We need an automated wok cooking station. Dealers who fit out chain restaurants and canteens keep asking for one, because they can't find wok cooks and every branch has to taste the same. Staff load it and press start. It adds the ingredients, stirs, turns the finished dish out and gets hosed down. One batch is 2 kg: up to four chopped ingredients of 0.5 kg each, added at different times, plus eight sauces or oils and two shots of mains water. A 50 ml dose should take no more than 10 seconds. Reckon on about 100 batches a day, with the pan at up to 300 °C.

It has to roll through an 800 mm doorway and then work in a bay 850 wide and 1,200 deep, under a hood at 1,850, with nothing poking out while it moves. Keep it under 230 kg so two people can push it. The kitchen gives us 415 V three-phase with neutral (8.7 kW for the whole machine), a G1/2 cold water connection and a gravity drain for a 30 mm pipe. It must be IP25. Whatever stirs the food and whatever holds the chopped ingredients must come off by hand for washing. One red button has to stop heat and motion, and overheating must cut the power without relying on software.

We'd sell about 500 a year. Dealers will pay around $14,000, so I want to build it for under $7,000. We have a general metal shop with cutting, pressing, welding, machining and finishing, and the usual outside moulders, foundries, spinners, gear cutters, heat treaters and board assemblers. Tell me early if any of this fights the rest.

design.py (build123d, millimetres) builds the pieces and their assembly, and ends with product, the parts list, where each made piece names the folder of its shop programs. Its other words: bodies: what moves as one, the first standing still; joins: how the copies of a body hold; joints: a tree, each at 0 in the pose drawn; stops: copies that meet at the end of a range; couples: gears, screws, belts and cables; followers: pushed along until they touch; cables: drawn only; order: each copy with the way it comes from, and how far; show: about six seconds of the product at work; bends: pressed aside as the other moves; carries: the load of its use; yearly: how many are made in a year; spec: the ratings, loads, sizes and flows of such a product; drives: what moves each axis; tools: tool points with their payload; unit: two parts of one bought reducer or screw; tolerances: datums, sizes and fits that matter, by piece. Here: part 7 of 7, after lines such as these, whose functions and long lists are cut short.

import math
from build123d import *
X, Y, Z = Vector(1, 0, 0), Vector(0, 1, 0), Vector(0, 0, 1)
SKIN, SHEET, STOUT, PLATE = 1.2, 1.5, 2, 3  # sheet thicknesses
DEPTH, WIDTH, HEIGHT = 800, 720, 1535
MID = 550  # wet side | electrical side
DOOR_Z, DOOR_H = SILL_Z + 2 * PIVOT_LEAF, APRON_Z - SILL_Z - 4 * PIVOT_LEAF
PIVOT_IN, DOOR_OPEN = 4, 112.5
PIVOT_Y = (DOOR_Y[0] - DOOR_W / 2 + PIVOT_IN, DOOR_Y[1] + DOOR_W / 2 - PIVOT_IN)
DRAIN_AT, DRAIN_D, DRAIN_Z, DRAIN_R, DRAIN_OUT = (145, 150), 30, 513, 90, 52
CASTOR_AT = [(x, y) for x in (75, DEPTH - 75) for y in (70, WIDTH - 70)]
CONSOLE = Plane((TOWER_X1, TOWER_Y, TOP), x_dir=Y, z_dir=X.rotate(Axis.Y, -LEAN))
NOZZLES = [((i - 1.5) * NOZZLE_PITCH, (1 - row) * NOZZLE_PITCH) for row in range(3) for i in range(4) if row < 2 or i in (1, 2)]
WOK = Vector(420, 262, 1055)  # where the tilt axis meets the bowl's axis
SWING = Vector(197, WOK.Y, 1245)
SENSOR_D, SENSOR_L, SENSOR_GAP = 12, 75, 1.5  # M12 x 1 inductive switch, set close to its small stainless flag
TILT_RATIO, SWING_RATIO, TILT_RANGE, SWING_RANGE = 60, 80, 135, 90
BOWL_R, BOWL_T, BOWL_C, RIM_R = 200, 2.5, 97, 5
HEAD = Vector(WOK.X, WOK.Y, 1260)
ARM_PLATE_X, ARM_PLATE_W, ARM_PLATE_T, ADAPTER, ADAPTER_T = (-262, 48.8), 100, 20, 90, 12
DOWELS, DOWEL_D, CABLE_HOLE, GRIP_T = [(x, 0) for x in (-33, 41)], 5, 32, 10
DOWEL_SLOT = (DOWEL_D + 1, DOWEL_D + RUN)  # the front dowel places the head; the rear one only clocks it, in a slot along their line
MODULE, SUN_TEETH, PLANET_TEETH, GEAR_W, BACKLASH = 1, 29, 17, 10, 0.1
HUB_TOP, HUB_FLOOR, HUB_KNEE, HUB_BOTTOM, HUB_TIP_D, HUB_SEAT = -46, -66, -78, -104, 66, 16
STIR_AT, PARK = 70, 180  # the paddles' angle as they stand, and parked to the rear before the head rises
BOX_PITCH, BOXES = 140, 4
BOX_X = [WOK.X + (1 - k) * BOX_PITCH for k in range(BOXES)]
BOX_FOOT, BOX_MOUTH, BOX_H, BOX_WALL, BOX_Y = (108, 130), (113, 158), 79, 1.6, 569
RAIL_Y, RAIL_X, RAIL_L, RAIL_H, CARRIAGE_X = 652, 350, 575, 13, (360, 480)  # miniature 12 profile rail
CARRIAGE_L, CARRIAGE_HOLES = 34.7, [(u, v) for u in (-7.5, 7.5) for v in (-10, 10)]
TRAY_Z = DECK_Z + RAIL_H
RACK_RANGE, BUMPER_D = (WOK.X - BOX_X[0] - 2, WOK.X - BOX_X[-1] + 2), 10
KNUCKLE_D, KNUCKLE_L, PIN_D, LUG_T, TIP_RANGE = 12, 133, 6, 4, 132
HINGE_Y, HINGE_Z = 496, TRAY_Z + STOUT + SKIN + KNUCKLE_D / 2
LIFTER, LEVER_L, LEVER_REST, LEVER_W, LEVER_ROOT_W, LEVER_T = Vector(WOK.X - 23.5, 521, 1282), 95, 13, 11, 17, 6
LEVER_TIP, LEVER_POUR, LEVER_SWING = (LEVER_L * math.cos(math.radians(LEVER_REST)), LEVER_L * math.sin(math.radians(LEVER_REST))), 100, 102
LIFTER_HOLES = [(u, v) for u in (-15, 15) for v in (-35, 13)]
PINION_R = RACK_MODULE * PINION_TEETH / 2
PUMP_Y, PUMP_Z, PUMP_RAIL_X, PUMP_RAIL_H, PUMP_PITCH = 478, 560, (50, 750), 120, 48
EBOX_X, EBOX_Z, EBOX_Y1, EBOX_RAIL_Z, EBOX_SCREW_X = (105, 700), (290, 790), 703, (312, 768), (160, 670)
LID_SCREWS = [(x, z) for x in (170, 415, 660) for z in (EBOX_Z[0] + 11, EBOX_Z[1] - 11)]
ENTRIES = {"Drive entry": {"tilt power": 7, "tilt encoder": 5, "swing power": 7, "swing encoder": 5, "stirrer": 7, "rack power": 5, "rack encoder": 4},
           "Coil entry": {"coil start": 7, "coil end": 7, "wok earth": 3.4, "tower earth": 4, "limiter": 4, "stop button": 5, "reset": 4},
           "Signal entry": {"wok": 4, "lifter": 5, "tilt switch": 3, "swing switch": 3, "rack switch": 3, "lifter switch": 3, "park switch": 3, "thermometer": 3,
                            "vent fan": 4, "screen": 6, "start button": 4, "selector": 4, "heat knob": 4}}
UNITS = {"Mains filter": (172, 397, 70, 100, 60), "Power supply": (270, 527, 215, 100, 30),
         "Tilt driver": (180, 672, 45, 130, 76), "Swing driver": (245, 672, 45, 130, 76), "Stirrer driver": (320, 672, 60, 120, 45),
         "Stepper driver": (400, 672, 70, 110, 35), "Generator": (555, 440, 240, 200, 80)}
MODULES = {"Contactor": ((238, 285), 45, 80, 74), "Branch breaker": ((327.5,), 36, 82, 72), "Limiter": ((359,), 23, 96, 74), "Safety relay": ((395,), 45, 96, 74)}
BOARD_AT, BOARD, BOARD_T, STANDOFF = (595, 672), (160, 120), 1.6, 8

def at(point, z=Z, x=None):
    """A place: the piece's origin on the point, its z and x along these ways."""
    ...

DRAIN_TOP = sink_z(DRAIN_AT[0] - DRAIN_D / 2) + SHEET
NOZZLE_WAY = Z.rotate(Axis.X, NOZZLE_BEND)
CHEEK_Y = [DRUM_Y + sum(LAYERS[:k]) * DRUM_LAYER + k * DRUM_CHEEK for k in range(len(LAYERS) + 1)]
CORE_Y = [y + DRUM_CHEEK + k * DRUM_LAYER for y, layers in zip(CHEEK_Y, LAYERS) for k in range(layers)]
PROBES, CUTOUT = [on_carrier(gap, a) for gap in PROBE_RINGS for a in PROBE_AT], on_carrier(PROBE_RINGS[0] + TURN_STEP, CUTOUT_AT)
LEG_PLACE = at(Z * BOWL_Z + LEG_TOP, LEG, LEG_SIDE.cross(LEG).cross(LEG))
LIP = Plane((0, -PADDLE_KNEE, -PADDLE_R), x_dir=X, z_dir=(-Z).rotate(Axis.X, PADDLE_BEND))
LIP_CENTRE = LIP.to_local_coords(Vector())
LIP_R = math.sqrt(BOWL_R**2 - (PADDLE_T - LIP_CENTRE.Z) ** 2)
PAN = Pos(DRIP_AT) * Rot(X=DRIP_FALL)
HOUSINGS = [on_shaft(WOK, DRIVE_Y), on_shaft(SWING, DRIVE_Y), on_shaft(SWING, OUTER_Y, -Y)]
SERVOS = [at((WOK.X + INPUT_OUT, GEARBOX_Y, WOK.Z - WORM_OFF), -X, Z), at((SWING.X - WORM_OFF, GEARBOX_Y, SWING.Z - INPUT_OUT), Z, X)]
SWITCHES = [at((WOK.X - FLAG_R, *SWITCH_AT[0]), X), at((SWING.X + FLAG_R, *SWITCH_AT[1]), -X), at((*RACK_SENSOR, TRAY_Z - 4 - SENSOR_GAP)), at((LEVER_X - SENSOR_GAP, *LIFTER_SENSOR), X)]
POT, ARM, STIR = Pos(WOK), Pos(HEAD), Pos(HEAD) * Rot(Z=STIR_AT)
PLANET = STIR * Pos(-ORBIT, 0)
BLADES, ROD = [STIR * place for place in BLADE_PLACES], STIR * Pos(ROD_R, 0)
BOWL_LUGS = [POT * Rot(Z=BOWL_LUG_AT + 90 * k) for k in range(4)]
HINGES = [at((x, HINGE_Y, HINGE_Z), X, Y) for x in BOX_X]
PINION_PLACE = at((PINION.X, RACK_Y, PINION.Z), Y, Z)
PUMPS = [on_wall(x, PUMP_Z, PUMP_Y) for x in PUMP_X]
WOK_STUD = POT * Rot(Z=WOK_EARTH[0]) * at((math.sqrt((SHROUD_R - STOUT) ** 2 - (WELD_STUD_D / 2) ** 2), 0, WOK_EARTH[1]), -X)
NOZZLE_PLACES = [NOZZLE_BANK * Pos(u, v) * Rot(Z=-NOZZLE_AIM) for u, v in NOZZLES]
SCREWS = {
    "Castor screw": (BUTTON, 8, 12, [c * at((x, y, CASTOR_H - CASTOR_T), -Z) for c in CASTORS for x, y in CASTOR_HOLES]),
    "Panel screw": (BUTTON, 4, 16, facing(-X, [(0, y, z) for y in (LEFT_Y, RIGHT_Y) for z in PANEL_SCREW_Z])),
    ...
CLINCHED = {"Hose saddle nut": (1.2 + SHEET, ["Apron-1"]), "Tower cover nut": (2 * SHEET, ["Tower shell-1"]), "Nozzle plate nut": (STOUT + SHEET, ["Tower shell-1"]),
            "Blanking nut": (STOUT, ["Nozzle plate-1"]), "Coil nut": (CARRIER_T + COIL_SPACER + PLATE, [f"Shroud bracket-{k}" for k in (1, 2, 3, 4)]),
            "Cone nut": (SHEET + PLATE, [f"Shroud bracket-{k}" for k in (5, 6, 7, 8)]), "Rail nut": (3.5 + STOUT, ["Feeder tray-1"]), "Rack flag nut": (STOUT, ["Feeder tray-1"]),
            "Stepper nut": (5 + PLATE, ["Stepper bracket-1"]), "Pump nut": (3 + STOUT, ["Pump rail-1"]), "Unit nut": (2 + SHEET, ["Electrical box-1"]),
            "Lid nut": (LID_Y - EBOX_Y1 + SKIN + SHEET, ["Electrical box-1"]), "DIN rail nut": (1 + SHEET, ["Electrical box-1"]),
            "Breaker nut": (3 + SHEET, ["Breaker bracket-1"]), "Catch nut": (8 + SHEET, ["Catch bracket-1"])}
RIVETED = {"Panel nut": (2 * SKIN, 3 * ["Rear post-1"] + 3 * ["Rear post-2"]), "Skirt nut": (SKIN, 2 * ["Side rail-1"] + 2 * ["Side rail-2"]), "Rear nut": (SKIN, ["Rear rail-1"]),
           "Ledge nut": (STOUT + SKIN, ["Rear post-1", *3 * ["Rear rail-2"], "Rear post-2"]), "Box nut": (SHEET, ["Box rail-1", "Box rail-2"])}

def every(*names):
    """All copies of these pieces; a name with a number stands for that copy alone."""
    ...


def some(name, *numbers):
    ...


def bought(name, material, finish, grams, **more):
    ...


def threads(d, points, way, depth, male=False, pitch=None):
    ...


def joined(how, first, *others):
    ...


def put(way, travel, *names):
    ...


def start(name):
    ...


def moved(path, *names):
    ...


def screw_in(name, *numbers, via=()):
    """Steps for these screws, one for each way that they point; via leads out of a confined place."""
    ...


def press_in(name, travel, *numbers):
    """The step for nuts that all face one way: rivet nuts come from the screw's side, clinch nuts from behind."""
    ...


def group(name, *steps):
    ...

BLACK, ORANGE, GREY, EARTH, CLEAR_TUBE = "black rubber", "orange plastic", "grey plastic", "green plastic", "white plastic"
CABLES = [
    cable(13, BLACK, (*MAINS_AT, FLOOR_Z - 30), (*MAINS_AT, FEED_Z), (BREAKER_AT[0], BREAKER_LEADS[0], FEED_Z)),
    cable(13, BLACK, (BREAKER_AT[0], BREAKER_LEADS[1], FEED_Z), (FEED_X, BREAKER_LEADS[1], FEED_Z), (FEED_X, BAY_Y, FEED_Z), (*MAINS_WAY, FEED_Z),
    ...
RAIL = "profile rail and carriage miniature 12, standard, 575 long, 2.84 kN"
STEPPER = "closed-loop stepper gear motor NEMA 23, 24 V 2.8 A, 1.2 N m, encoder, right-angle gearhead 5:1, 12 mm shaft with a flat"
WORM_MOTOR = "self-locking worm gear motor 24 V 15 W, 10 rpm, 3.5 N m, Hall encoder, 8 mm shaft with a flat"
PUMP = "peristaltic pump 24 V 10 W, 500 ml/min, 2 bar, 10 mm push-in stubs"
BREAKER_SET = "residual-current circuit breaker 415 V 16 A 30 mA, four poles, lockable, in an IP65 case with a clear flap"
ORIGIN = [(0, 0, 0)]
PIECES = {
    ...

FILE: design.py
    "Rack carriage": bought(RAIL, "stainless steel 420", "ground steel", 34, threads=threads(3, [(u, v, RAIL_H) for u, v in CARRIAGE_HOLES], -Z, 3.5)),
    "Rack bumper": bought("rubber buffer 10 x 9, M4 stud", "rubber", BLACK, 2, threads=threads(4, ORIGIN, -Z, 6, True)),
    "Stepper": bought(STEPPER, "steel", "black paint", 1650),
    "Stepper shaft": bought(STEPPER, "steel", "ground steel", 150),
    "Lifter motor": bought(WORM_MOTOR, "zinc", "zinc steel", 370, threads=threads(4, [(v, u, 0) for u, v in LIFTER_HOLES], -Z, 6)),
    "Lifter shaft": bought(WORM_MOTOR, "steel", "bright steel", 40),
    "Pump head": bought(PUMP, "PC", "#2f7fae plastic", 60),
    "Pump motor": bought(PUMP, "steel", "nickel", 190),
    "Water valves": bought("double solenoid water valve 24 V 6 W with tee, 10 bar", "PA6", "white plastic", 260),
    "Canister": bought("canister 2.7 l with vented cap and dip tube, food grade", "HDPE", "white plastic", 190),
    "Starch stirrer": bought("magnetic stirring plate 24 V 5 W with its bar", "ABS", "grey plastic", 300),
    "Breaker": bought(BREAKER_SET, "PC", "light grey plastic", 820),
    "Breaker flap": bought(BREAKER_SET, "PC", "clear", 25),
    "DIN rail": bought("top-hat rail 35 x 7.5, EN 60715, 212 long", "steel", "zinc steel", 75),
    "Limiter": bought("safety temperature limiter 24 V, EN 14597, two type K inputs, set to 320 C and 240 C, manual reset, for a top-hat rail", "PA6", "grey plastic", 200),
    "Branch breaker": bought("miniature circuit breaker 230 V 10 A, two poles", "PA6", "light grey plastic", 220),
    "Mains filter": bought("three-phase mains filter 415 V 16 A", "steel", "zinc steel", 700),
    "Contactor": bought("contactor 415 V 25 A, four poles, mirror contact, 24 V coil", "PA6", "dark grey plastic", 380),
    "Safety relay": bought("two-channel safety relay 24 V, four contacts of 6 A, monitored reset", "PA6", "yellow plastic", 300),
    "Power supply": bought("enclosed power supply 24 V 350 W, 14.6 A", "aluminium", "aluminium", 760),
    "Tilt driver": bought("servo driver 230 V 400 W, 8.4 A peak, safe torque off, 24 V brake switch, RS-485", "PC", "dark grey plastic", 800),
    "Swing driver": bought("servo driver 230 V 400 W, 8.4 A peak, safe torque off, 24 V brake switch, RS-485", "PC", "dark grey plastic", 800),
    "Stirrer driver": bought("brushless motor driver 230 V 200 W, torque limit, safe torque off, RS-485", "aluminium", "black paint", 450),
    "Stepper driver": bought("closed-loop stepper driver 24 V 4.2 A, RS-485", "aluminium", "black paint", 230),
    "Generator": bought("induction generator 415 V 8 kW, 20 to 40 kHz, IGBT, with fan, heat sink and thermal cut-out, RS-485", "aluminium", "aluminium", 5200),
    "Board standoff": {"bought": f"STANDOFF M3x{STANDOFF}"},
    "Box grommet": bought("rubber grommet for a 50 mm hole, 1.5 mm panel", "rubber", BLACK, 8),
    **{name: bought(f"membrane cable entry grommet for a 50 mm hole, {len(leads)} cables, IP65", "rubber EPDM", BLACK, 14) for name, leads in ENTRIES.items()},
    "Partition grommet": bought("rubber grommet for a 50 mm hole, 1.2 mm panel", "rubber", BLACK, 8),
}

CRADLES = range(1, BOXES + 1)
BODIES = {
    "frame": [],
    "wok": every("Wok bowl", "Shroud", "Tilt shaft", "Trunnion", "Trunnion cap", "Shroud bracket", "Coil carrier", "Coil winding", "Coil bar", "Ferrite", "Heat barrier", "Thermocouple",
                 "Thermal cutout", "Coil spacer", "Coil screw", "Slotted ring", "Bottom cone", "Coil fan", "Coil fan screw", "Cone screw", "Post bearing inner",
                 "Coil nut", "Cone nut", "Wok earth stud", "Earth washer-3", "Earth nut-3", "Main bearing inner-1",
                 "Bowl lug", "Bowl bracket", "Bowl screw", "Rim seat", "Rim gasket", "Bar screw", "Drum hub", "Drum cheek", "Drum core", "Drum screw", "Stack screw",
                 "Lead plug", "Coil fan nut", "Splash spacer", "Splash plate", "Tilt wheel", "Drive key-1", "Shaft circlip-1", "Switch collar", *some("Flag screw", 1, 2)),
    "tilt rotor": ["Servo rotor-1", "Tilt worm-1"],
    "head": every("Arm shaft", "Arm tube", "Arm cap", "Saddle", "Saddle nut", "Cable grip", "Stop lug", "Arm plate", "Saddle screw", "Motor adapter", "Stirrer gearbox", "Stirrer motor", "Gearmotor screw",
                  "Head cover", "Head cover side", "Head cover back", "Head cover screw", "Stirrer housing", "Stirrer housing screw", "Stirrer bearing outer", "Stirrer bore circlip",
                  "Sun gear", *some("Main bearing inner", 2, 3), "Shaft spacer", "Swing wheel", "Drive key-2", "Shaft circlip-2", "Flag screw-3",
                  "Stop arm", "Stop key", "Stop arm set screw", "Head dowel", "Park switch", "Park switch nut"),
    "swing rotor": ["Servo rotor-2", "Swing worm-1"],
    "stirrer": every("Stirrer hub", "Stirrer shaft", "Stirrer output", "Stirrer bearing inner", "Stirrer shaft circlip", "Hub seal", "Hub key", "Hub washer", "Hub screw", "Planet bush", "Planet seal",
                     "Paddle rod", "Paddle leg", "Paddle holder", "Paddle", "Paddle screw", "Paddle washer", "Paddle spigot", "Paddle pin", "Rod seal", "Spindle spacer", "Hub cap", "Cap seal", "Lower planet bush"),
    "finger": every("Planet shaft", "Stirring finger", "Finger pin", "Finger seal"),
    "rack": every("Feeder tray", "Hinge lug", "Hinge rod", "Hinge clip", "Rack rail", "Rail screw", "Rack bumper", "Gear rack", "Rack screw", "Rack flag screw", "Lip screw",
                  "Rail nut", "Rack flag nut", "Bumper nut"),
    "rack rotor": every("Rack pinion", "Stepper shaft", "Pinion set screw"),
    "lifter": every("Lifter lever", "Lever hub", "Lifter pin", "Lifter shaft", "Lever set screw"),
    **{f"cradle {k}": [f"Cradle-{k}", f"Knuckle-{k}", f"Keeper-{k}", f"Ingredient box-{k}", *some("Knuckle bush", 2 * k - 1, 2 * k)] for k in CRADLES},
    **{f"{side} door": [f"Door-{k}", f"Door pull-{k}", f"Door strike-{k}", *some("Pivot eye leaf", 2 * k - 1, 2 * k)] for k, side in ((1, "left"), (2, "right"))},
}

# Welds are TIG: unbroken where water or food runs, stitched inside, ground flush where they show and passivated; the bowl's lugs take 309L filler.
# The coil, its sensors, the pane, the dish sensor, the nozzle plate and the paddles' leaves are bedded in heat-proof silicone. Screws go in with food-grade thread-locker.
# The 6006s and the low keys are slip fits on their shafts, set with a retaining compound that lets go under a puller.
FRAME_BAYS = {"Side rail-1": ("Rear post-1", "Outlet post-1"), "Side rail-2": ("Rear post-2", "Plain post-3"), "Long rail-2": ("Rear post-1", "Outlet post-1"),
              "Long rail-3": ("Rear post-1", "Outlet post-1"), "Long rail-5": ("Rear post-2", "Plain post-3"),
              **{rail: ("Plain post-1", "Plain post-2") for rail in ("Long rail-1", "Long rail-4", "Box rail")},
              "Front rail": ("Outlet post-1", "Plain post-2"), "Rear rail": ("Rear post-1", "Plain post-1"),
              **{f"Short rail-{k}": ("Plain post-1", "Rear post-2") if k % 2 else ("Plain post-2", "Plain post-3") for k in range(1, 5)}}
JOINS = [
    *[join for rail, posts in FRAME_BAYS.items() for join in joined("weld", rail, *posts)],
    *joined("weld", "Side rail-1", "Castor pad-1", "Castor pad-3"), *joined("weld", "Side rail-2", "Castor pad-2", "Castor pad-4"),
    *[[f"Castor pad-{k}", rail, "weld"] for k, rail in enumerate(("Rear rail-1", "Short rail-1", "Front rail-1", "Short rail-2"), 1)],
    *joined("weld", "Cabinet floor", "Side rail"), *joined("weld", "Partition", "Box rail", "Pump rail", "Shelf"), *joined("weld", "Shelf", "Long rail-2"),
    *joined("weld", "Drive bed", "Long rail-4", "Long rail-5"), *joined("weld", "Sill", "Front rail-1", "Pivot pin leaf-1", "Pivot pin leaf-3"),
    *joined("weld", "Apron", "Outlet post", "Plain post-2", "Pivot pin leaf-2", "Pivot pin leaf-4"),
    *[join for k in (1, 2) for join in joined("weld", f"Door-{k}", f"Door pull-{k}", f"Door strike-{k}", f"Pivot eye leaf-{2 * k - 1}")],
    *[[f"Door pull-{k}", f"Pivot eye leaf-{2 * k}", "weld"] for k in (1, 2)],
    *joined("weld", "Worktop", "Rear rail-2", "Front rail-2", "Long rail-5", "Sink", "Post base", "Gun hook", "Tower shell"), *joined("weld", "Sink", "Drain pipe"),
    *[join for side in ("Sink left side", "Sink right side") for join in joined("weld", side, "Sink", "Worktop")],
    *joined("weld", "Apron", "Catch bracket"), *joined("weld", "Breaker bracket", "Partition", "Cabinet floor"), *joined("weld", "Cabinet floor", "Vent baffle"),
    *[[f"{name}-{k}", f"Nozzle-{k}", how] for name, how in (("Tube union", "press"), ("Nozzle jet", "weld")) for k in range(1, len(NOZZLES) + 1)],
    *joined("press", "Water valves", "Flow regulator"), *joined("weld", "Drum casing", "Casing foot"),
    *[[plug, socket, "press"] for plug, socket in zip(every("Power plug", "Signal plug"), every("Power socket", "Signal socket"))],
    *joined("snap", "DIN rail", *MODULES), *joined("glue", "Electrical lid", "Lid gasket"),
    *joined("weld", "Tower shell", "Tower deck", "Vent stub", "Cloth hook"), *joined("weld", "Nozzle plate", "Nozzle"), *joined("glue", "Window pane", "Tower shell"),
    *joined("rests", "Strainer", "Sink"), *joined("rests", "Cabinet floor", *some("Canister", 1, 2, 3, 4)), *joined("rests", "Shelf", *some("Canister", 5, 6, 7), "Starch stirrer"),
    *joined("rests", "Starch stirrer", "Canister-8"),
    *joined("weld", "Drive plate", "Drive foot", "Drive gusset", "Wall spacer"), *joined("weld", "Drive foot", "Drive gusset"),
    *[[f"Shaft seal-{k}", f"Bearing housing-{k}", "press"] for k in (1, 2)], *[[f"Main bearing outer-{k}", f"Bearing housing-{k}", "press"] for k in (1, 2, 3)],
    *joined("glue", "Tilt shaft", "Main bearing inner-1", "Drive key-1"), *joined("glue", "Arm shaft", "Main bearing inner-2", "Drive key-2"), *joined("glue", "Shaft spacer", "Main bearing inner-3"),
    *joined("press", "Tilt shaft", "Lead plug"),
    *joined("press", "Trunnion", "Post bearing inner"),
    *joined("press", "Servo rotor-1", "Tilt worm"), *joined("press", "Servo rotor-2", "Swing worm"),  # keyed slip fits; each worm has its own bearings
    *joined("weld", "Wok bowl", "Bowl lug"), *joined("glue", "Rim seat", "Rim gasket"),
    *joined("weld", "Shroud", "Rim seat", "Bowl bracket", "Tilt shaft", "Trunnion", "Shroud bracket"), *joined("weld", "Trunnion", "Trunnion cap"), *joined("weld", "Slotted ring", "Bottom cone"),
    *joined("glue", "Coil carrier", "Coil winding", "Ferrite"), *joined("glue", "Coil bar", "Heat barrier"), *joined("glue", "Coil carrier", "Thermocouple", "Thermal cutout"),
    *joined("weld", "Arm tube", "Arm shaft", "Arm cap", "Saddle"), *joined("weld", "Arm shaft", "Stop lug"), *joined("weld", "Saddle", "Saddle nut"), *joined("press", "Arm plate", "Cable grip", "Head dowel"),
    *joined("weld", "Head cover", "Head cover side", "Head cover back"), *joined("weld", "Head cover side", "Head cover back"),
    *joined("press", "Stirrer housing", "Sun gear", "Stirrer bearing outer"), *joined("press", "Stirrer shaft", "Stirrer bearing inner"),
    *joined("press", "Stirrer hub", "Hub seal", "Planet bush", "Lower planet bush", "Planet seal", "Paddle spigot"),
    *joined("snap", "Finger pin", "Stirring finger"), *joined("snap", "Paddle pin", "Paddle rod"),
    *joined("weld", "Paddle rod", "Paddle leg", "Paddle holder-1"), *joined("weld", "Paddle leg", "Paddle holder-2"),
    *joined("weld", "Feeder tray", "Hinge lug"),
    *[join for k in CRADLES for join in (*joined("weld", f"Cradle-{k}", f"Knuckle-{k}", f"Keeper-{k}"), *joined("press", f"Knuckle-{k}", *some("Knuckle bush", 2 * k - 1, 2 * k)),
                                         [f"Ingredient box-{k}", f"Cradle-{k}", "rests"])],
    *joined("weld", "Lifter lever", "Lever hub", "Lifter pin"), *joined("weld", "Drip pan", "Pan end", "Hose stub"), *joined("press", "Drip pan", "Pan stud"),
    *joined("weld", "Sink right side", "Hose elbow"), *joined("glue", "Sink", "Dish reflector"),
    *joined("weld", "Tower deck", "Deck rib"), *joined("glue", "Tower deck", "Slot flap"), *joined("weld", "Rear panel", "Air duct"), *joined("glue", "Air duct", "Duct gasket"),
    *joined("weld", "Shroud", "Wok earth stud"),
    *[[f"Wall seal-{k}", f"Bearing housing-{k}", "press"] for k in (1, 2)],
    *joined("press", "Electrical box", "Board standoff", "Box earth stud"), *joined("press", "Tower deck", "Bracket stud"), *joined("press", "Feeder tray", "Bumper nut"),
    *[[nut, hosts[k % len(hosts)], "press"] for name, (_, hosts) in CLINCHED.items() for k, nut in enumerate(every(name))],
    *[[nut, hosts[k % len(hosts)], "crimp"] for name, (_, hosts) in RIVETED.items() for k, nut in enumerate(every(name))],
]

STATION = {k: WOK.X - BOX_X[k - 1] for k in CRADLES}  # the rack's travel that brings box k beside the wok
PARKED = {"stir": PARK - STIR_AT}  # found by the park switch; the paddles then hang down from the raised head, clear of wok and boxes
RAISED = {**PARKED, "swing": SWING_RANGE}

# Magnets hold the doors shut. Castor wheels, fans and pumps turn too, and the wash gun only hangs in its hook; they have no joints
JOINTS = [
    {"name": "tilt", "type": "hinge", "on": "frame", "moves": "wok", "at": WOK, "axis": Y, "range": [-TILT_RANGE, TILT_RANGE], "after": RAISED},
    {"name": "swing", "type": "hinge", "on": "frame", "moves": "head", "at": SWING, "axis": -Y, "range": [0, SWING_RANGE], "after": PARKED},
    {"name": "stir", "type": "hinge", "on": "head", "moves": "stirrer", "at": HEAD, "axis": Z},
    {"name": "spin", "type": "hinge", "on": "stirrer", "moves": "finger", "at": (PLANET * Pos(0, 0, HUB_FLOOR)).position, "axis": Z},
    {"name": "rack", "type": "slide", "on": "frame", "moves": "rack", "at": (WOK.X, RAIL_Y, TRAY_Z), "axis": X, "range": RACK_RANGE, "after": {"lift": 0}},
    {"name": "lift", "type": "hinge", "on": "frame", "moves": "lifter", "at": LIFTER, "axis": X, "range": [0, LEVER_SWING], "after": {**RAISED, "rack": STATION[2]}},
    *[{"name": f"tip {k}", "type": "hinge", "on": "rack", "moves": f"cradle {k}", "at": HINGES[k - 1].position, "axis": X, "range": [0, TIP_RANGE],
       "after": {**RAISED, "rack": STATION[k]}} for k in CRADLES],
    *[{"name": f"{name} rotor", "type": "hinge", "on": "frame", "moves": f"{name} rotor", "at": place.position, "axis": Plane(place).z_dir}
      for name, place in (("tilt", SERVOS[0]), ("swing", SERVOS[1]), ("rack", PINION_PLACE))],
    *[{"name": f"{side} door", "type": "hinge", "on": "frame", "moves": f"{side} door", "at": (DEPTH - PIVOT_IN, y, DOOR_Z), "axis": way, "range": [0, DOOR_OPEN]}
      for side, y, way in zip(("left", "right"), PIVOT_Y, (-Z, Z))],
]


def housing_steps(k):
    out = Plane(HOUSINGS[k - 1]).z_dir
    seal = [put(-out, 12, f"Shaft seal-{k}")] if k < 3 else []
    return group(f"housing {k}", start(f"Bearing housing-{k}"), put(out, 25, f"Main bearing outer-{k}", f"Main bearing inner-{k}"), put(out, 12, f"Housing circlip-{k}"), *seal)


def switch_steps(k, *path):
    return [group(f"switch {k}", start(f"Home switch-{k}"), put(Plane(SWITCHES[k - 1]).z_dir, SENSOR_L, f"Switch nut-{k}")), moved(list(path), f"@switch {k}")]


def bracket_steps(k):
    nut, way, travel = (f"Coil nut-{k}", Z, 130) if k < 5 else (f"Cone nut-{k - 4}", -Z, 40)
    return [group(f"bracket {k}", start(f"Shroud bracket-{k}"), put(Z, 30, nut)), put(way, travel, f"@bracket {k}")]


def door_steps(k):
    return [group(f"door {k}", start(f"Door-{k}"), put(Z, 30, f"Door pull-{k}"), put(-X, 20, f"Door strike-{k}"),
                  put(-Z, 20, f"Pivot eye leaf-{2 * k - 1}", f"Pivot pin leaf-{2 * k - 1}"), put(Z, 20, f"Pivot eye leaf-{2 * k}", f"Pivot pin leaf-{2 * k}")),
            put(X, 60, f"@door {k}")]


def cradle_steps(k):
    return [group(f"cradle {k}", start(f"Cradle-{k}"), put(Z, 30, f"Knuckle-{k}"), put(-Z, 20, f"Keeper-{k}"), put(-X, 12, f"Knuckle bush-{2 * k - 1}"), put(X, 12, f"Knuckle bush-{2 * k}")),
            put(Z, 40, f"@cradle {k}")]


FRONT, STIR_Y = CONSOLE.z_dir, Plane(STIR).y_dir
ORDER = [
    # the welded carcass
    start("Rear post-1"), put(-Z, 40, "Side rail-1"), put(-Z, 40, "Rear rail-1"), put(Z, 740, "Plain post-1", "Outlet post"), put(-Z, 40, "Long rail-1"),
    put(-Z, 40, "Front rail-1"), put(-Z, 40, "Short rail-1"),
    put(Z, 740, "Plain post-2", "Rear post-2"), put(-Z, 40, "Side rail-2"), put(-Z, 40, "Short rail-2"), put(Z, 740, "Plain post-3"), put(-Z, 20, "Castor pad"), put(Z, 720, "Cabinet floor"), put(Z, 720, "Vent baffle"),
    put(Y, 200, "Box rail"), put(-Y, 40, "Long rail-2"), put(Z, 40, "Long rail-4", "Long rail-5"), put(Z, 40, "Drive bed"),
    put(Z, 480, "Shelf"), group("pump rail", start("Pump rail"), press_in("Pump nut", 75)), group("partition", start("Partition"), put(-Y, 40, "@pump rail")), put(Z, 720, "@partition"),
    group("breaker bracket", start("Breaker bracket"), press_in("Breaker nut", 10)), put(-Y, MID, "@breaker bracket"),
    put(Z, 40, "Long rail-3"), put(Z, 40, "Front rail-2", "Rear rail-2"), put(Z, 40, "Short rail-3", "Short rail-4"),
    group("catch bracket", start("Catch bracket"), press_in("Catch nut", 10)), group("apron", start("Apron"), press_in("Hose saddle nut", 25), put(-Z, 10, "@catch bracket")),
    put(X, 30, "Sill"), put(X, 60, "@apron"),
    *[press_in(name, 15) for name in ("Panel nut", "Rear nut", "Ledge nut")], press_in("Skirt nut", 25), press_in("Box nut", 150),
    group("sink", start("Sink"), put(-Y, 20, "Sink left side"), put(Y, 20, "Sink right side"), put(Y, 20, "Hose elbow")),
    group("worktop", start("Worktop"), put(-Z, 60, "@sink"), put(Z, 20, "Post base"), put(-Z, 40, "Gun hook")), put(Z, 150, "@worktop"),
    moved([-Z * 5, -X * 260], "Drain pipe"),
    group("tower", start("Tower shell"), moved([-Y * 10, X * 30, Y * 30], *some("Tower cover nut", 1, 3, 5)),
          moved([-Y * 10, -X * 30, Y * 30], *some("Tower cover nut", 2, 4, 6)), press_in("Nozzle plate nut", 240), put(CONSOLE.y_dir, 20, "Tower deck"), put(Z, 20, "Bracket stud", "Deck rib"),
          put(-X, 20, "Vent stub"), put(-Y, 20, "Cloth hook")),
    put(Z, 30, "@tower"), put(Z, 160, "Strainer"), moved([Z * 20, Y * 240], "Tube grommet", "Cable grommet"),
    moved([X * 60, Z * 160], "Dish sensor"), put(-X, 120, "Dish sensor nut"), moved([-X * 20, Z * 160], "Dish reflector"),
    moved([-Z * 20, X * 90], "Door catch"), *screw_in("Catch screw"), put(X, 160, "Breaker", "Breaker flap"), *screw_in("Breaker screw"),
    put(-Z, 40, "Mains gland"), moved([Z * 20, -Y * MID], "Mains gland nut"), *door_steps(1), *door_steps(2),
    *[put(-Z, 30, f"Castor fork-{k}", f"Castor wheel-{k}", f"Castor foot-{k}") for k in range(1, 5)], 
    *[step for k in range(1, 17) for step in screw_in("Castor screw", k, via=[Y * math.copysign(20, SCREWS["Castor screw"][3][k - 1].position.Y - CASTOR_AT[(k - 1) // 4][1]), -Z * 100])],
    # what sits in the tower's walls
    moved([Y * 20, -Z * 20, Y * 220], "Window pane"), put(Y, 240, "Tube clip"), moved([X * 30, Y * 240], "Vent fan", "Speaker"), put(Y, 240, "Thermometer"), *screw_in("Vent fan screw"),
    moved([X * 15, Y * 240], *some("Fan nut", *range(1, 5))), *screw_in("Speaker screw"), *screw_in("Wall screw"),
    *screw_in("Earth screw"), put(Y, 240, "Earth washer-1"), put(Y, 240, "Earth nut-1"),
    put(FRONT, 40, "Screen case", "Screen glass"), moved([-FRONT * 45, Y * 240], "Screen nut"), put(FRONT, 20, "Stop guard"), put(FRONT, 60, "Start button", "Selector", "Heat knob"),
    put(FRONT, 90, "Stop button", "Stop mushroom"), moved([-FRONT * 46, Y * 240], "Control nut"),
    # feeder
    put(Z, 20, "Slide strip", "Slot flap"), *screw_in("Slide screw"),
    group("rack", start("Feeder tray"), put(Z, 20, "Rail nut", "Rack flag nut", "Bumper nut", "Hinge lug"), put(-Z, 20, "Rack rail", "Rack carriage"), *screw_in("Rail screw"), put(-Z, 20, "Rack bumper", "Gear rack"),
          *screw_in("Rack screw"), *screw_in("Rack flag screw"), *screw_in("Lip screw"), *[step for k in CRADLES for step in cradle_steps(k)], put(X, 600, "Hinge rod"), put(Z, 20, "Hinge clip")),
    put(Z, 40, "@rack"), *screw_in("Carriage screw"),
    group("lever", start("Lifter lever"), put(-X, 20, "Lever hub"), put(X, 20, "Lifter pin")),
    group("drip pan", start("Drip pan"), put(-Y, 10, "Pan end-1"), put(Y, 10, "Pan end-2"), put(-Plane(PAN).z_dir, 10, "Hose stub"), moved([X * 14, Z * 30], "Pan stud"),
          put(-X, 15, "Pan nut")),
    group("lifter", start("Lifter bracket"), put(-X, 60, "Lifter motor", "Lifter shaft"), *screw_in("Lifter screw"), put(X, 20, "@lever"), *screw_in("Lever set screw")),
    moved([-Z * 30, Y * 240], "@lifter"),
    group("rack drive", start("Stepper bracket"), press_in("Stepper nut", 10), put(-Y, 60, "Stepper", "Stepper shaft"), *screw_in("Stepper screw"), put(Y, 25, "Rack pinion"), *screw_in("Pinion set screw")),
    moved([-Z * 30, Y * 110], "@rack drive"), moved([-Z * 8, -X * 40, Y * 200], *some("Bracket nut", 1, 2)), moved([-Z * 88, Y * 100], *some("Bracket nut", 3, 4)),
    *switch_steps(4, -X * 80, Y * 200),
    # the two main drives
    group("drives", start("Drive foot"), put(Z, 20, "Drive plate"), put(Z, 20, "Drive gusset"), put(-Y, 20, "Wall spacer"),
          housing_steps(1), put(-Y, 20, "@housing 1"), housing_steps(2), put(-Y, 20, "@housing 2"),
          put(Y, 170, "Tilt gearbox", "Tilt wheel", "Tilt worm"), put(Y, 170, "Swing gearbox", "Swing wheel", "Swing worm"), *screw_in("Housing screw"), put(-Y, 15, "Wall seal"),
          put(X, 40, "Servo-1", "Servo rotor-1"), put(-Z, 40, "Servo-2", "Servo rotor-2"), *screw_in("Servo screw", 1, 2, 3, 4),
          *screw_in("Servo screw", 5, 6, 7, 8, via=[-Z * 140, Y * 220])),
    moved([Y * 240], "@drives"), *screw_in("Foot screw"),
    group("buffer", start("Buffer block"), put(Z, 110, "Shock absorber"), put(Z, 80, "Absorber nut-1"), put(-Z, 60, "Absorber nut-2")), put(-Y, 20, "@buffer"), *screw_in("Buffer screw"),
    # wok
    group("wok", start("Shroud"), *[step for k in range(1, 9) for step in bracket_steps(k)], put(Z, 110, "Bowl bracket"), put(Z, 20, "Rim seat"),
          *[moved([Plane(WOK_STUD).z_dir * 15, -Z * 80], copy) for copy in ("Wok earth stud-1", "Earth washer-3", "Earth nut-3")], put(Y, 20, "Tilt shaft"),
          group("trunnion", start("Trunnion"), put(Y, 10, "Trunnion cap")), put(-Y, 20, "@trunnion"), moved([-Y * 10, -Z * 130], "Lead plug"), put(Z, 20, "Rim gasket"),
          group("coil", start("Coil carrier"), put(-Z, 20, "Ferrite"), put(Z, 70, "Coil winding"), put(Z, 85, "Coil bar"), *screw_in("Bar screw"), put(Z, 70, "Heat barrier"),
                *[put(-Plane(place).z_dir, 25, copy) for place, copy in zip((*PROBES, CUTOUT), every("Thermocouple", "Thermal cutout"))]),
          put(-Z, 110, "Coil spacer"), put(-Z, 80, "@coil"), *screw_in("Coil screw"),
          group("bowl", start("Wok bowl"), *[put(Plane(lug).x_dir, 40, f"Bowl lug-{k}") for k, lug in enumerate(BOWL_LUGS, 1)]), put(Z, 220, "@bowl"), *screw_in("Bowl screw", via=[-Z * 130]),
          group("cone", start("Bottom cone"), put(Z, 20, "Slotted ring"), put(Z, 120, "Coil fan"),
                put(-Z, 10, "Splash spacer"), put(-Z, 10, "Splash plate"), *screw_in("Coil fan screw"), put(Z, 80, "Coil fan nut")),
          put(-Z, 50, "@cone"), *screw_in("Cone screw"), put(Z, 10, "Drive key-1")),
    moved([-Y * 145, Z * 60], "@wok"), put(Y, 25, "Shaft circlip-1"), put(Y, 20, "Switch collar-1"),
    put(-Y, 40, "Bearing block"), put(-Y, 40, "Post bearing outer", "Post bearing inner"), put(-Y, 25, "Trunnion post"),
    *screw_in("Post screw"), *screw_in("Post plug"),
    *screw_in("Post foot screw"),
    # arm and head
    group("arm", start("Arm shaft"), put(Z, 20, "Stop lug"), put(-Y, 40, "Arm tube"), put(-Y, 10, "Arm cap"),
          group("saddle", start("Saddle"), put(-Z, 20, "Saddle nut")), put(Z, 30, "@saddle"), put(Z, 10, "Drive key-2")),
    put(-Y, 180, "@arm"),
    put(Y, 60, "Shaft spacer", "Adapter ring"), housing_steps(3), put(Y, 60, "@housing 3"), *screw_in("Outer housing screw"), put(Y, 40, "Shaft circlip-2"),
    put(Y, 30, "Stop key"), put(Y, 30, "Stop arm"), *screw_in("Stop arm set screw", via=[Y * 130]),
    group("stop", start("Stop block"), put(-X, 20, "Stop nut"), *screw_in("Stop screw")), put(Y, 60, "@stop"), *screw_in("Stop block screw"),
    *screw_in("Flag screw", via=[Y * 130]), *switch_steps(1, -X * 70, Y * 130), *switch_steps(2, X * 62, -Z * 45, Y * 130), *switch_steps(3, -Z * 20, Y * 50),
    put(Y, 100, "Drum hub"), *screw_in("Drum screw", via=[Y * 80]),
    *[put(Y, 80, copy) for _, copy in sorted(zip(CHEEK_Y + CORE_Y, every("Drum cheek", "Drum core")))], *screw_in("Stack screw"),
    group("casing", start("Drum casing"), put(-X, 15, "Casing foot"), moved([-X * 20, Y * 80], "Power socket", "Signal socket"), put(X, 20, "Socket nut")),
    put(Y, 90, "@casing"), *screw_in("Casing screw", via=[Y * 70]),
    *[moved([-X * 12, Y * 80], copy) for copy in ("Power plug-2", "Signal plug-1", "Power plug-1", "Signal plug-2", "Power plug-3")],
    group("head", start("Stirrer housing"), put(-Z, 15, "Sun gear"),
          group("spindle", start("Stirrer shaft"), put(-Z, 105, "Stirrer bearing inner-2", "Stirrer bearing outer-2"), put(-Z, 95, "Spindle spacer"),
                put(-Z, 80, "Stirrer bearing inner-1", "Stirrer bearing outer-1"),
                put(-Z, 70, "Stirrer shaft circlip")),
          put(Z, 115, "@spindle"), put(Z, 50, "Stirrer bore circlip"), put(STIR_Y, 10, "Hub key"), put(Z, 35, "Arm plate"), *screw_in("Stirrer housing screw"),
          put(-Z, 20, "Head dowel"), put(Z, 20, "Cable grip"),
          group("adapter", start("Motor adapter"), put(-X, 40, "Park switch"), put(-X, 20, "Park switch nut")), put(Z, 20, "@adapter"),
          put(Z, 40, "Stirrer gearbox", "Stirrer motor", "Stirrer output"), *screw_in("Gearmotor screw"),
          group("hub", start("Stirrer hub"), put(-Z, 30, "Paddle spigot"), put(Z, 40, "Planet bush"), put(-Z, 25, "Lower planet bush"), put(Z, 110, "Planet shaft"), put(-Z, 55, "Planet seal"), put(Z, 15, "Hub seal")),
          put(-Z, 65, "@hub"), group("hub cap", start("Hub cap"), put(Z, 10, "Cap seal")), put(-Z, 15, "@hub cap"),
          put(-Z, 10, "Hub washer"), *screw_in("Hub screw"), put(-Z, 30, "Finger seal", "Rod seal"), put(-Z, 30, "Stirring finger"), put(STIR_Y, 25, "Finger pin"),
          group("paddles", start("Paddle rod"), put(Plane(STIR * LEG_PLACE).z_dir, 20, "Paddle leg"),
                *[put(-Plane(blade).z_dir, 20, *copies) for k, blade in enumerate(BLADES, 1) for copies in ([f"Paddle holder-{k}"], [f"Paddle-{k}"], some("Paddle washer", 2 * k - 1, 2 * k))],
                *screw_in("Paddle screw")),
          put(-Z, 45, "@paddles"), put(STIR_Y, 25, "Paddle pin")),
    put(Z, 330, "@head"), *screw_in("Saddle screw"),
    group("head cover", start("Head cover"), put(-X, 60, "Head cover back"), put(Y, 20, "Head cover side")), put(Z, 240, "@head cover"), *screw_in("Head cover screw"),
    # dosing and electrics
    group("nozzles", start("Nozzle plate"), press_in("Blanking nut", 10), put(-Y, 30, "Nozzle"), put(Plane(NOZZLE_PLACES[0] * at((0, 0, 0), NOZZLE_WAY)).z_dir, 10, "Nozzle jet"),
          *screw_in("Blanking screw")),
    put(-Y, 30, "@nozzles"), *screw_in("Nozzle plate screw"), put(Y, 230, "Tube union"),
    moved([-Z * 20, X * 85, Y * 240], "@drip pan"),  # it comes out the same way for washing, with nothing else taken down but the tower's cover
    moved([-Y * 560], "Partition grommet"), *[moved([-Y * 100, -Z * 110, -Y * PUMP_Y], f"Pump head-{k}", f"Pump motor-{k}") for k in range(1, len(PUMPS) + 1)], put(-Y, PUMP_Y, "Water valves"),
    moved([Z * 20, -Y * PUMP_Y], "Flow regulator"),
    *screw_in("Pump screw", via=[-Y * 80, -Z * 110, -Y * PUMP_Y]),
    put(-Y, 420, "Starch stirrer"), put(-Y, 420, "Canister"),
    group("electrics", start("Electrical box"), put(-Y, 15, "Board standoff", "Box earth stud"), press_in("Unit nut", 10), press_in("DIN rail nut", 10),
          *[moved([-Y * 10, Z * (30 if z < sum(EBOX_Z) / 2 else -30), Y * 30], f"Lid nut-{k}") for k, (x, z) in enumerate(LID_SCREWS, 1)],
          put(Y, 130, "Earth washer-2"), put(Y, 130, "Earth nut-2"), put(Y, 110, "Box fan"), *screw_in("Box fan screw"),
          moved([X * 15, Y * 130], *some("Fan nut", *range(5, 13))), put(Z, 10, *ENTRIES), put(-Z, 10, "Box grommet-1"), put(-Y, 10, "Box grommet-2"),
          put(Y, 130, "DIN rail"), *screw_in("DIN rail screw"), put(Y, 130, *MODULES),
          put(Y, 130, *UNITS), *screw_in("Unit screw"), put(Y, 130, "Controller board"), *screw_in("Board screw")),
    put(Y, 150, "@electrics"), *screw_in("Box screw"),
    group("lid", start("Electrical lid"), put(-Y, 10, "Lid gasket")), put(Y, 20, "@lid"), *screw_in("Lid screw"),
    # closing up
    put(X, 60, "Hose outlet", "Wash hose", "Gun coupling"), moved([Z * 7, X * 60], "Wash gun", "Gun nozzle"), put(-X, 16, "Hose outlet nut"), put(X, 20, "Hose saddle"), *screw_in("Hose saddle screw"),
    group("rear panel", start("Rear panel"), put(X, 20, "Air duct"), put(X, 20, "Duct gasket"), put(-X, 80, "Water inlet"), put(X, 80, "Water inlet nut")),
    put(-X, 120, "@rear panel"), *screw_in("Rear screw"), put(-Y, 40, "Left panel"), put(Y, 175, "Right panel"), *screw_in("Panel screw"), *screw_in("Skirt screw"),
    put(-X, 20, "Ledge"), *screw_in("Ledge screw", via=[-Z * 40]), put(Y, 20, "Tower cover"), *screw_in("Tower cover screw"), moved([Y * 12, Z * 40], "Ingredient box"),
]

product = {
    "name": "Stir-fry robot with tilting induction wok",
    "yearly": 500,
    "pieces": PIECES,
    "bodies": BODIES,
    "joins": JOINS,
    "joints": JOINTS,
    "stops": [{"joint": "swing", "at": SWING_RANGE, "between": ["Stop lug-1", "Shock absorber-1"]},
              {"joint": "swing", "at": 0, "between": ["Stop arm-1", "Stop screw-1"]}, {"joint": "lift", "at": LEVER_SWING, "between": ["Lifter lever-1", "Tower deck-1"]},
              *[{"joint": "rack", "at": end, "between": [f"Rack bumper-{k}", f"Rack carriage-{k}"]} for k, end in ((2, RACK_RANGE[0]), (1, RACK_RANGE[1]))],
              *[{"joint": f"tip {k}", "at": 0, "between": [f"Cradle-{k}", "Feeder tray-1"]} for k in CRADLES]],
    "couples": [{"follows": "tilt rotor", "drive": "tilt", "ratio": TILT_RATIO, "between": ["Tilt worm-1", "Tilt wheel-1"], "unit": True},
                {"follows": "swing rotor", "drive": "swing", "ratio": SWING_RATIO, "between": ["Swing worm-1", "Swing wheel-1"], "unit": True},
                {"follows": "spin", "drive": "stir", "ratio": SUN_TEETH / PLANET_TEETH, "between": ["Planet shaft-1", "Sun gear-1"]},
                {"follows": "rack rotor", "drive": "rack", "ratio": math.degrees(1 / PINION_R), "between": ["Rack pinion-1", "Gear rack-1"]}],
    # Weight keeps a cradle on the lever only up to about 60 degrees; past that the pin in its keeper holds it and draws it back
    "followers": [{"joint": f"tip {k}", "between": [f"Cradle-{k}", "Lifter lever-1"], "toward": -1} for k in CRADLES],
    # Worm gearboxes pass 55% at 60:1 and 50% at 80:1; the stepper is reckoned at half its holding torque, and its gearhead passes 90%.
    # The rack is level, and its full boxes make it 7 kg: the slide strip, the carriages and the start take under 25 N. It moves only with the lever down.
    "drives": [{"joint": "tilt", "by": ["Servo-1", "Servo rotor-1"], "rated": 42, "peak": 100, "speed": 40, "brake": True},
               {"joint": "swing", "by": ["Servo-2", "Servo rotor-2"], "rated": 50, "peak": 100, "speed": 30, "brake": True},
               {"joint": "stir", "by": ["Stirrer gearbox-1", "Stirrer output-1"], "rated": 25, "peak": 50, "speed": 180},
               {"joint": "rack", "by": ["Stepper-1", "Stepper shaft-1"], "rated": 66, "peak": 133, "speed": 150},
               {"joint": "lift", "by": ["Lifter motor-1", "Lifter shaft-1"], "rated": 3.5, "peak": 7, "speed": 50}],
    "tools": [{"on": "Wok bowl-1", "at": WOK + Z * (BOWL_C - BOWL_R + 40), "payload_kg": 2}, {"on": "Paddle-2", "at": (BLADES[1] * LIP.location * Pos(0, LIP_CENTRE.Y + LIP_R)).position, "payload_kg": 0.5},
              {"on": "Ingredient box-2", "at": (BOX_X[1], BOX_Y, HINGE_Z + BOX_H / 2), "payload_kg": 0.5}],
    "bends": [*[[paddle, "Wok bowl-1"] for paddle in every("Paddle")], ["Slot flap-1", "Lifter lever-1"], ["Slot flap-1", "Lifter pin-1"]],
    "cables": CABLES,
    "order": ORDER,
    "show": [{"move": PARKED, "seconds": 0.4}, {"move": {"swing": SWING_RANGE}, "seconds": 0.8},
             {"move": {"lift": LEVER_POUR}, "seconds": 0.7}, {"move": {"lift": 0}, "seconds": 0.5},
             {"move": {"rack": STATION[4]}, "seconds": 0.6}, {"move": {"lift": LEVER_POUR}, "seconds": 0.7}, {"move": {"lift": 0}, "seconds": 0.5},
             {"move": {"rack": 0, "swing": 0}, "seconds": 0.8}, {"move": {"stir": PARKED["stir"] + 720}, "seconds": 1.6, "steady": True},
             {"move": {"swing": SWING_RANGE}, "seconds": 0.7}, {"move": {"tilt": 120}, "seconds": 1}, {"move": {"tilt": 0}, "seconds": 0.7}],
    "carries": [{"on": ["Wok bowl-1"], "newtons": 20}],
    # The saddle is measured from its seat, the front dowel's hole and one flank of the slot; the other flank sets the slot's width.
    "tolerances": {"Saddle": {"datums": [(0, ARM_PLATE_W / 3, 0), (*DOWELS[1], -PLATE / 2), (DOWELS[0][0], -DOWEL_SLOT[1] / 2, -PLATE / 2)],
                              "features": [{"at": (DOWELS[0][0], DOWEL_SLOT[1] / 2, -PLATE / 2), "place": 0.02}]}},
    "spec": {"grams": 175000, "size": [None, None, HEIGHT], "volts": 415, "watts": 8700, "ip": 25, "hot": {"Wok bowl-1": 300},
             "flows": [{"of": "water", "bar": 0, "in": (*DRAIN_AT, DRAIN_TOP + 12), "out": (5 - DRAIN_OUT, DRAIN_AT[1], DRAIN_Z), "bore": 25}]},
}
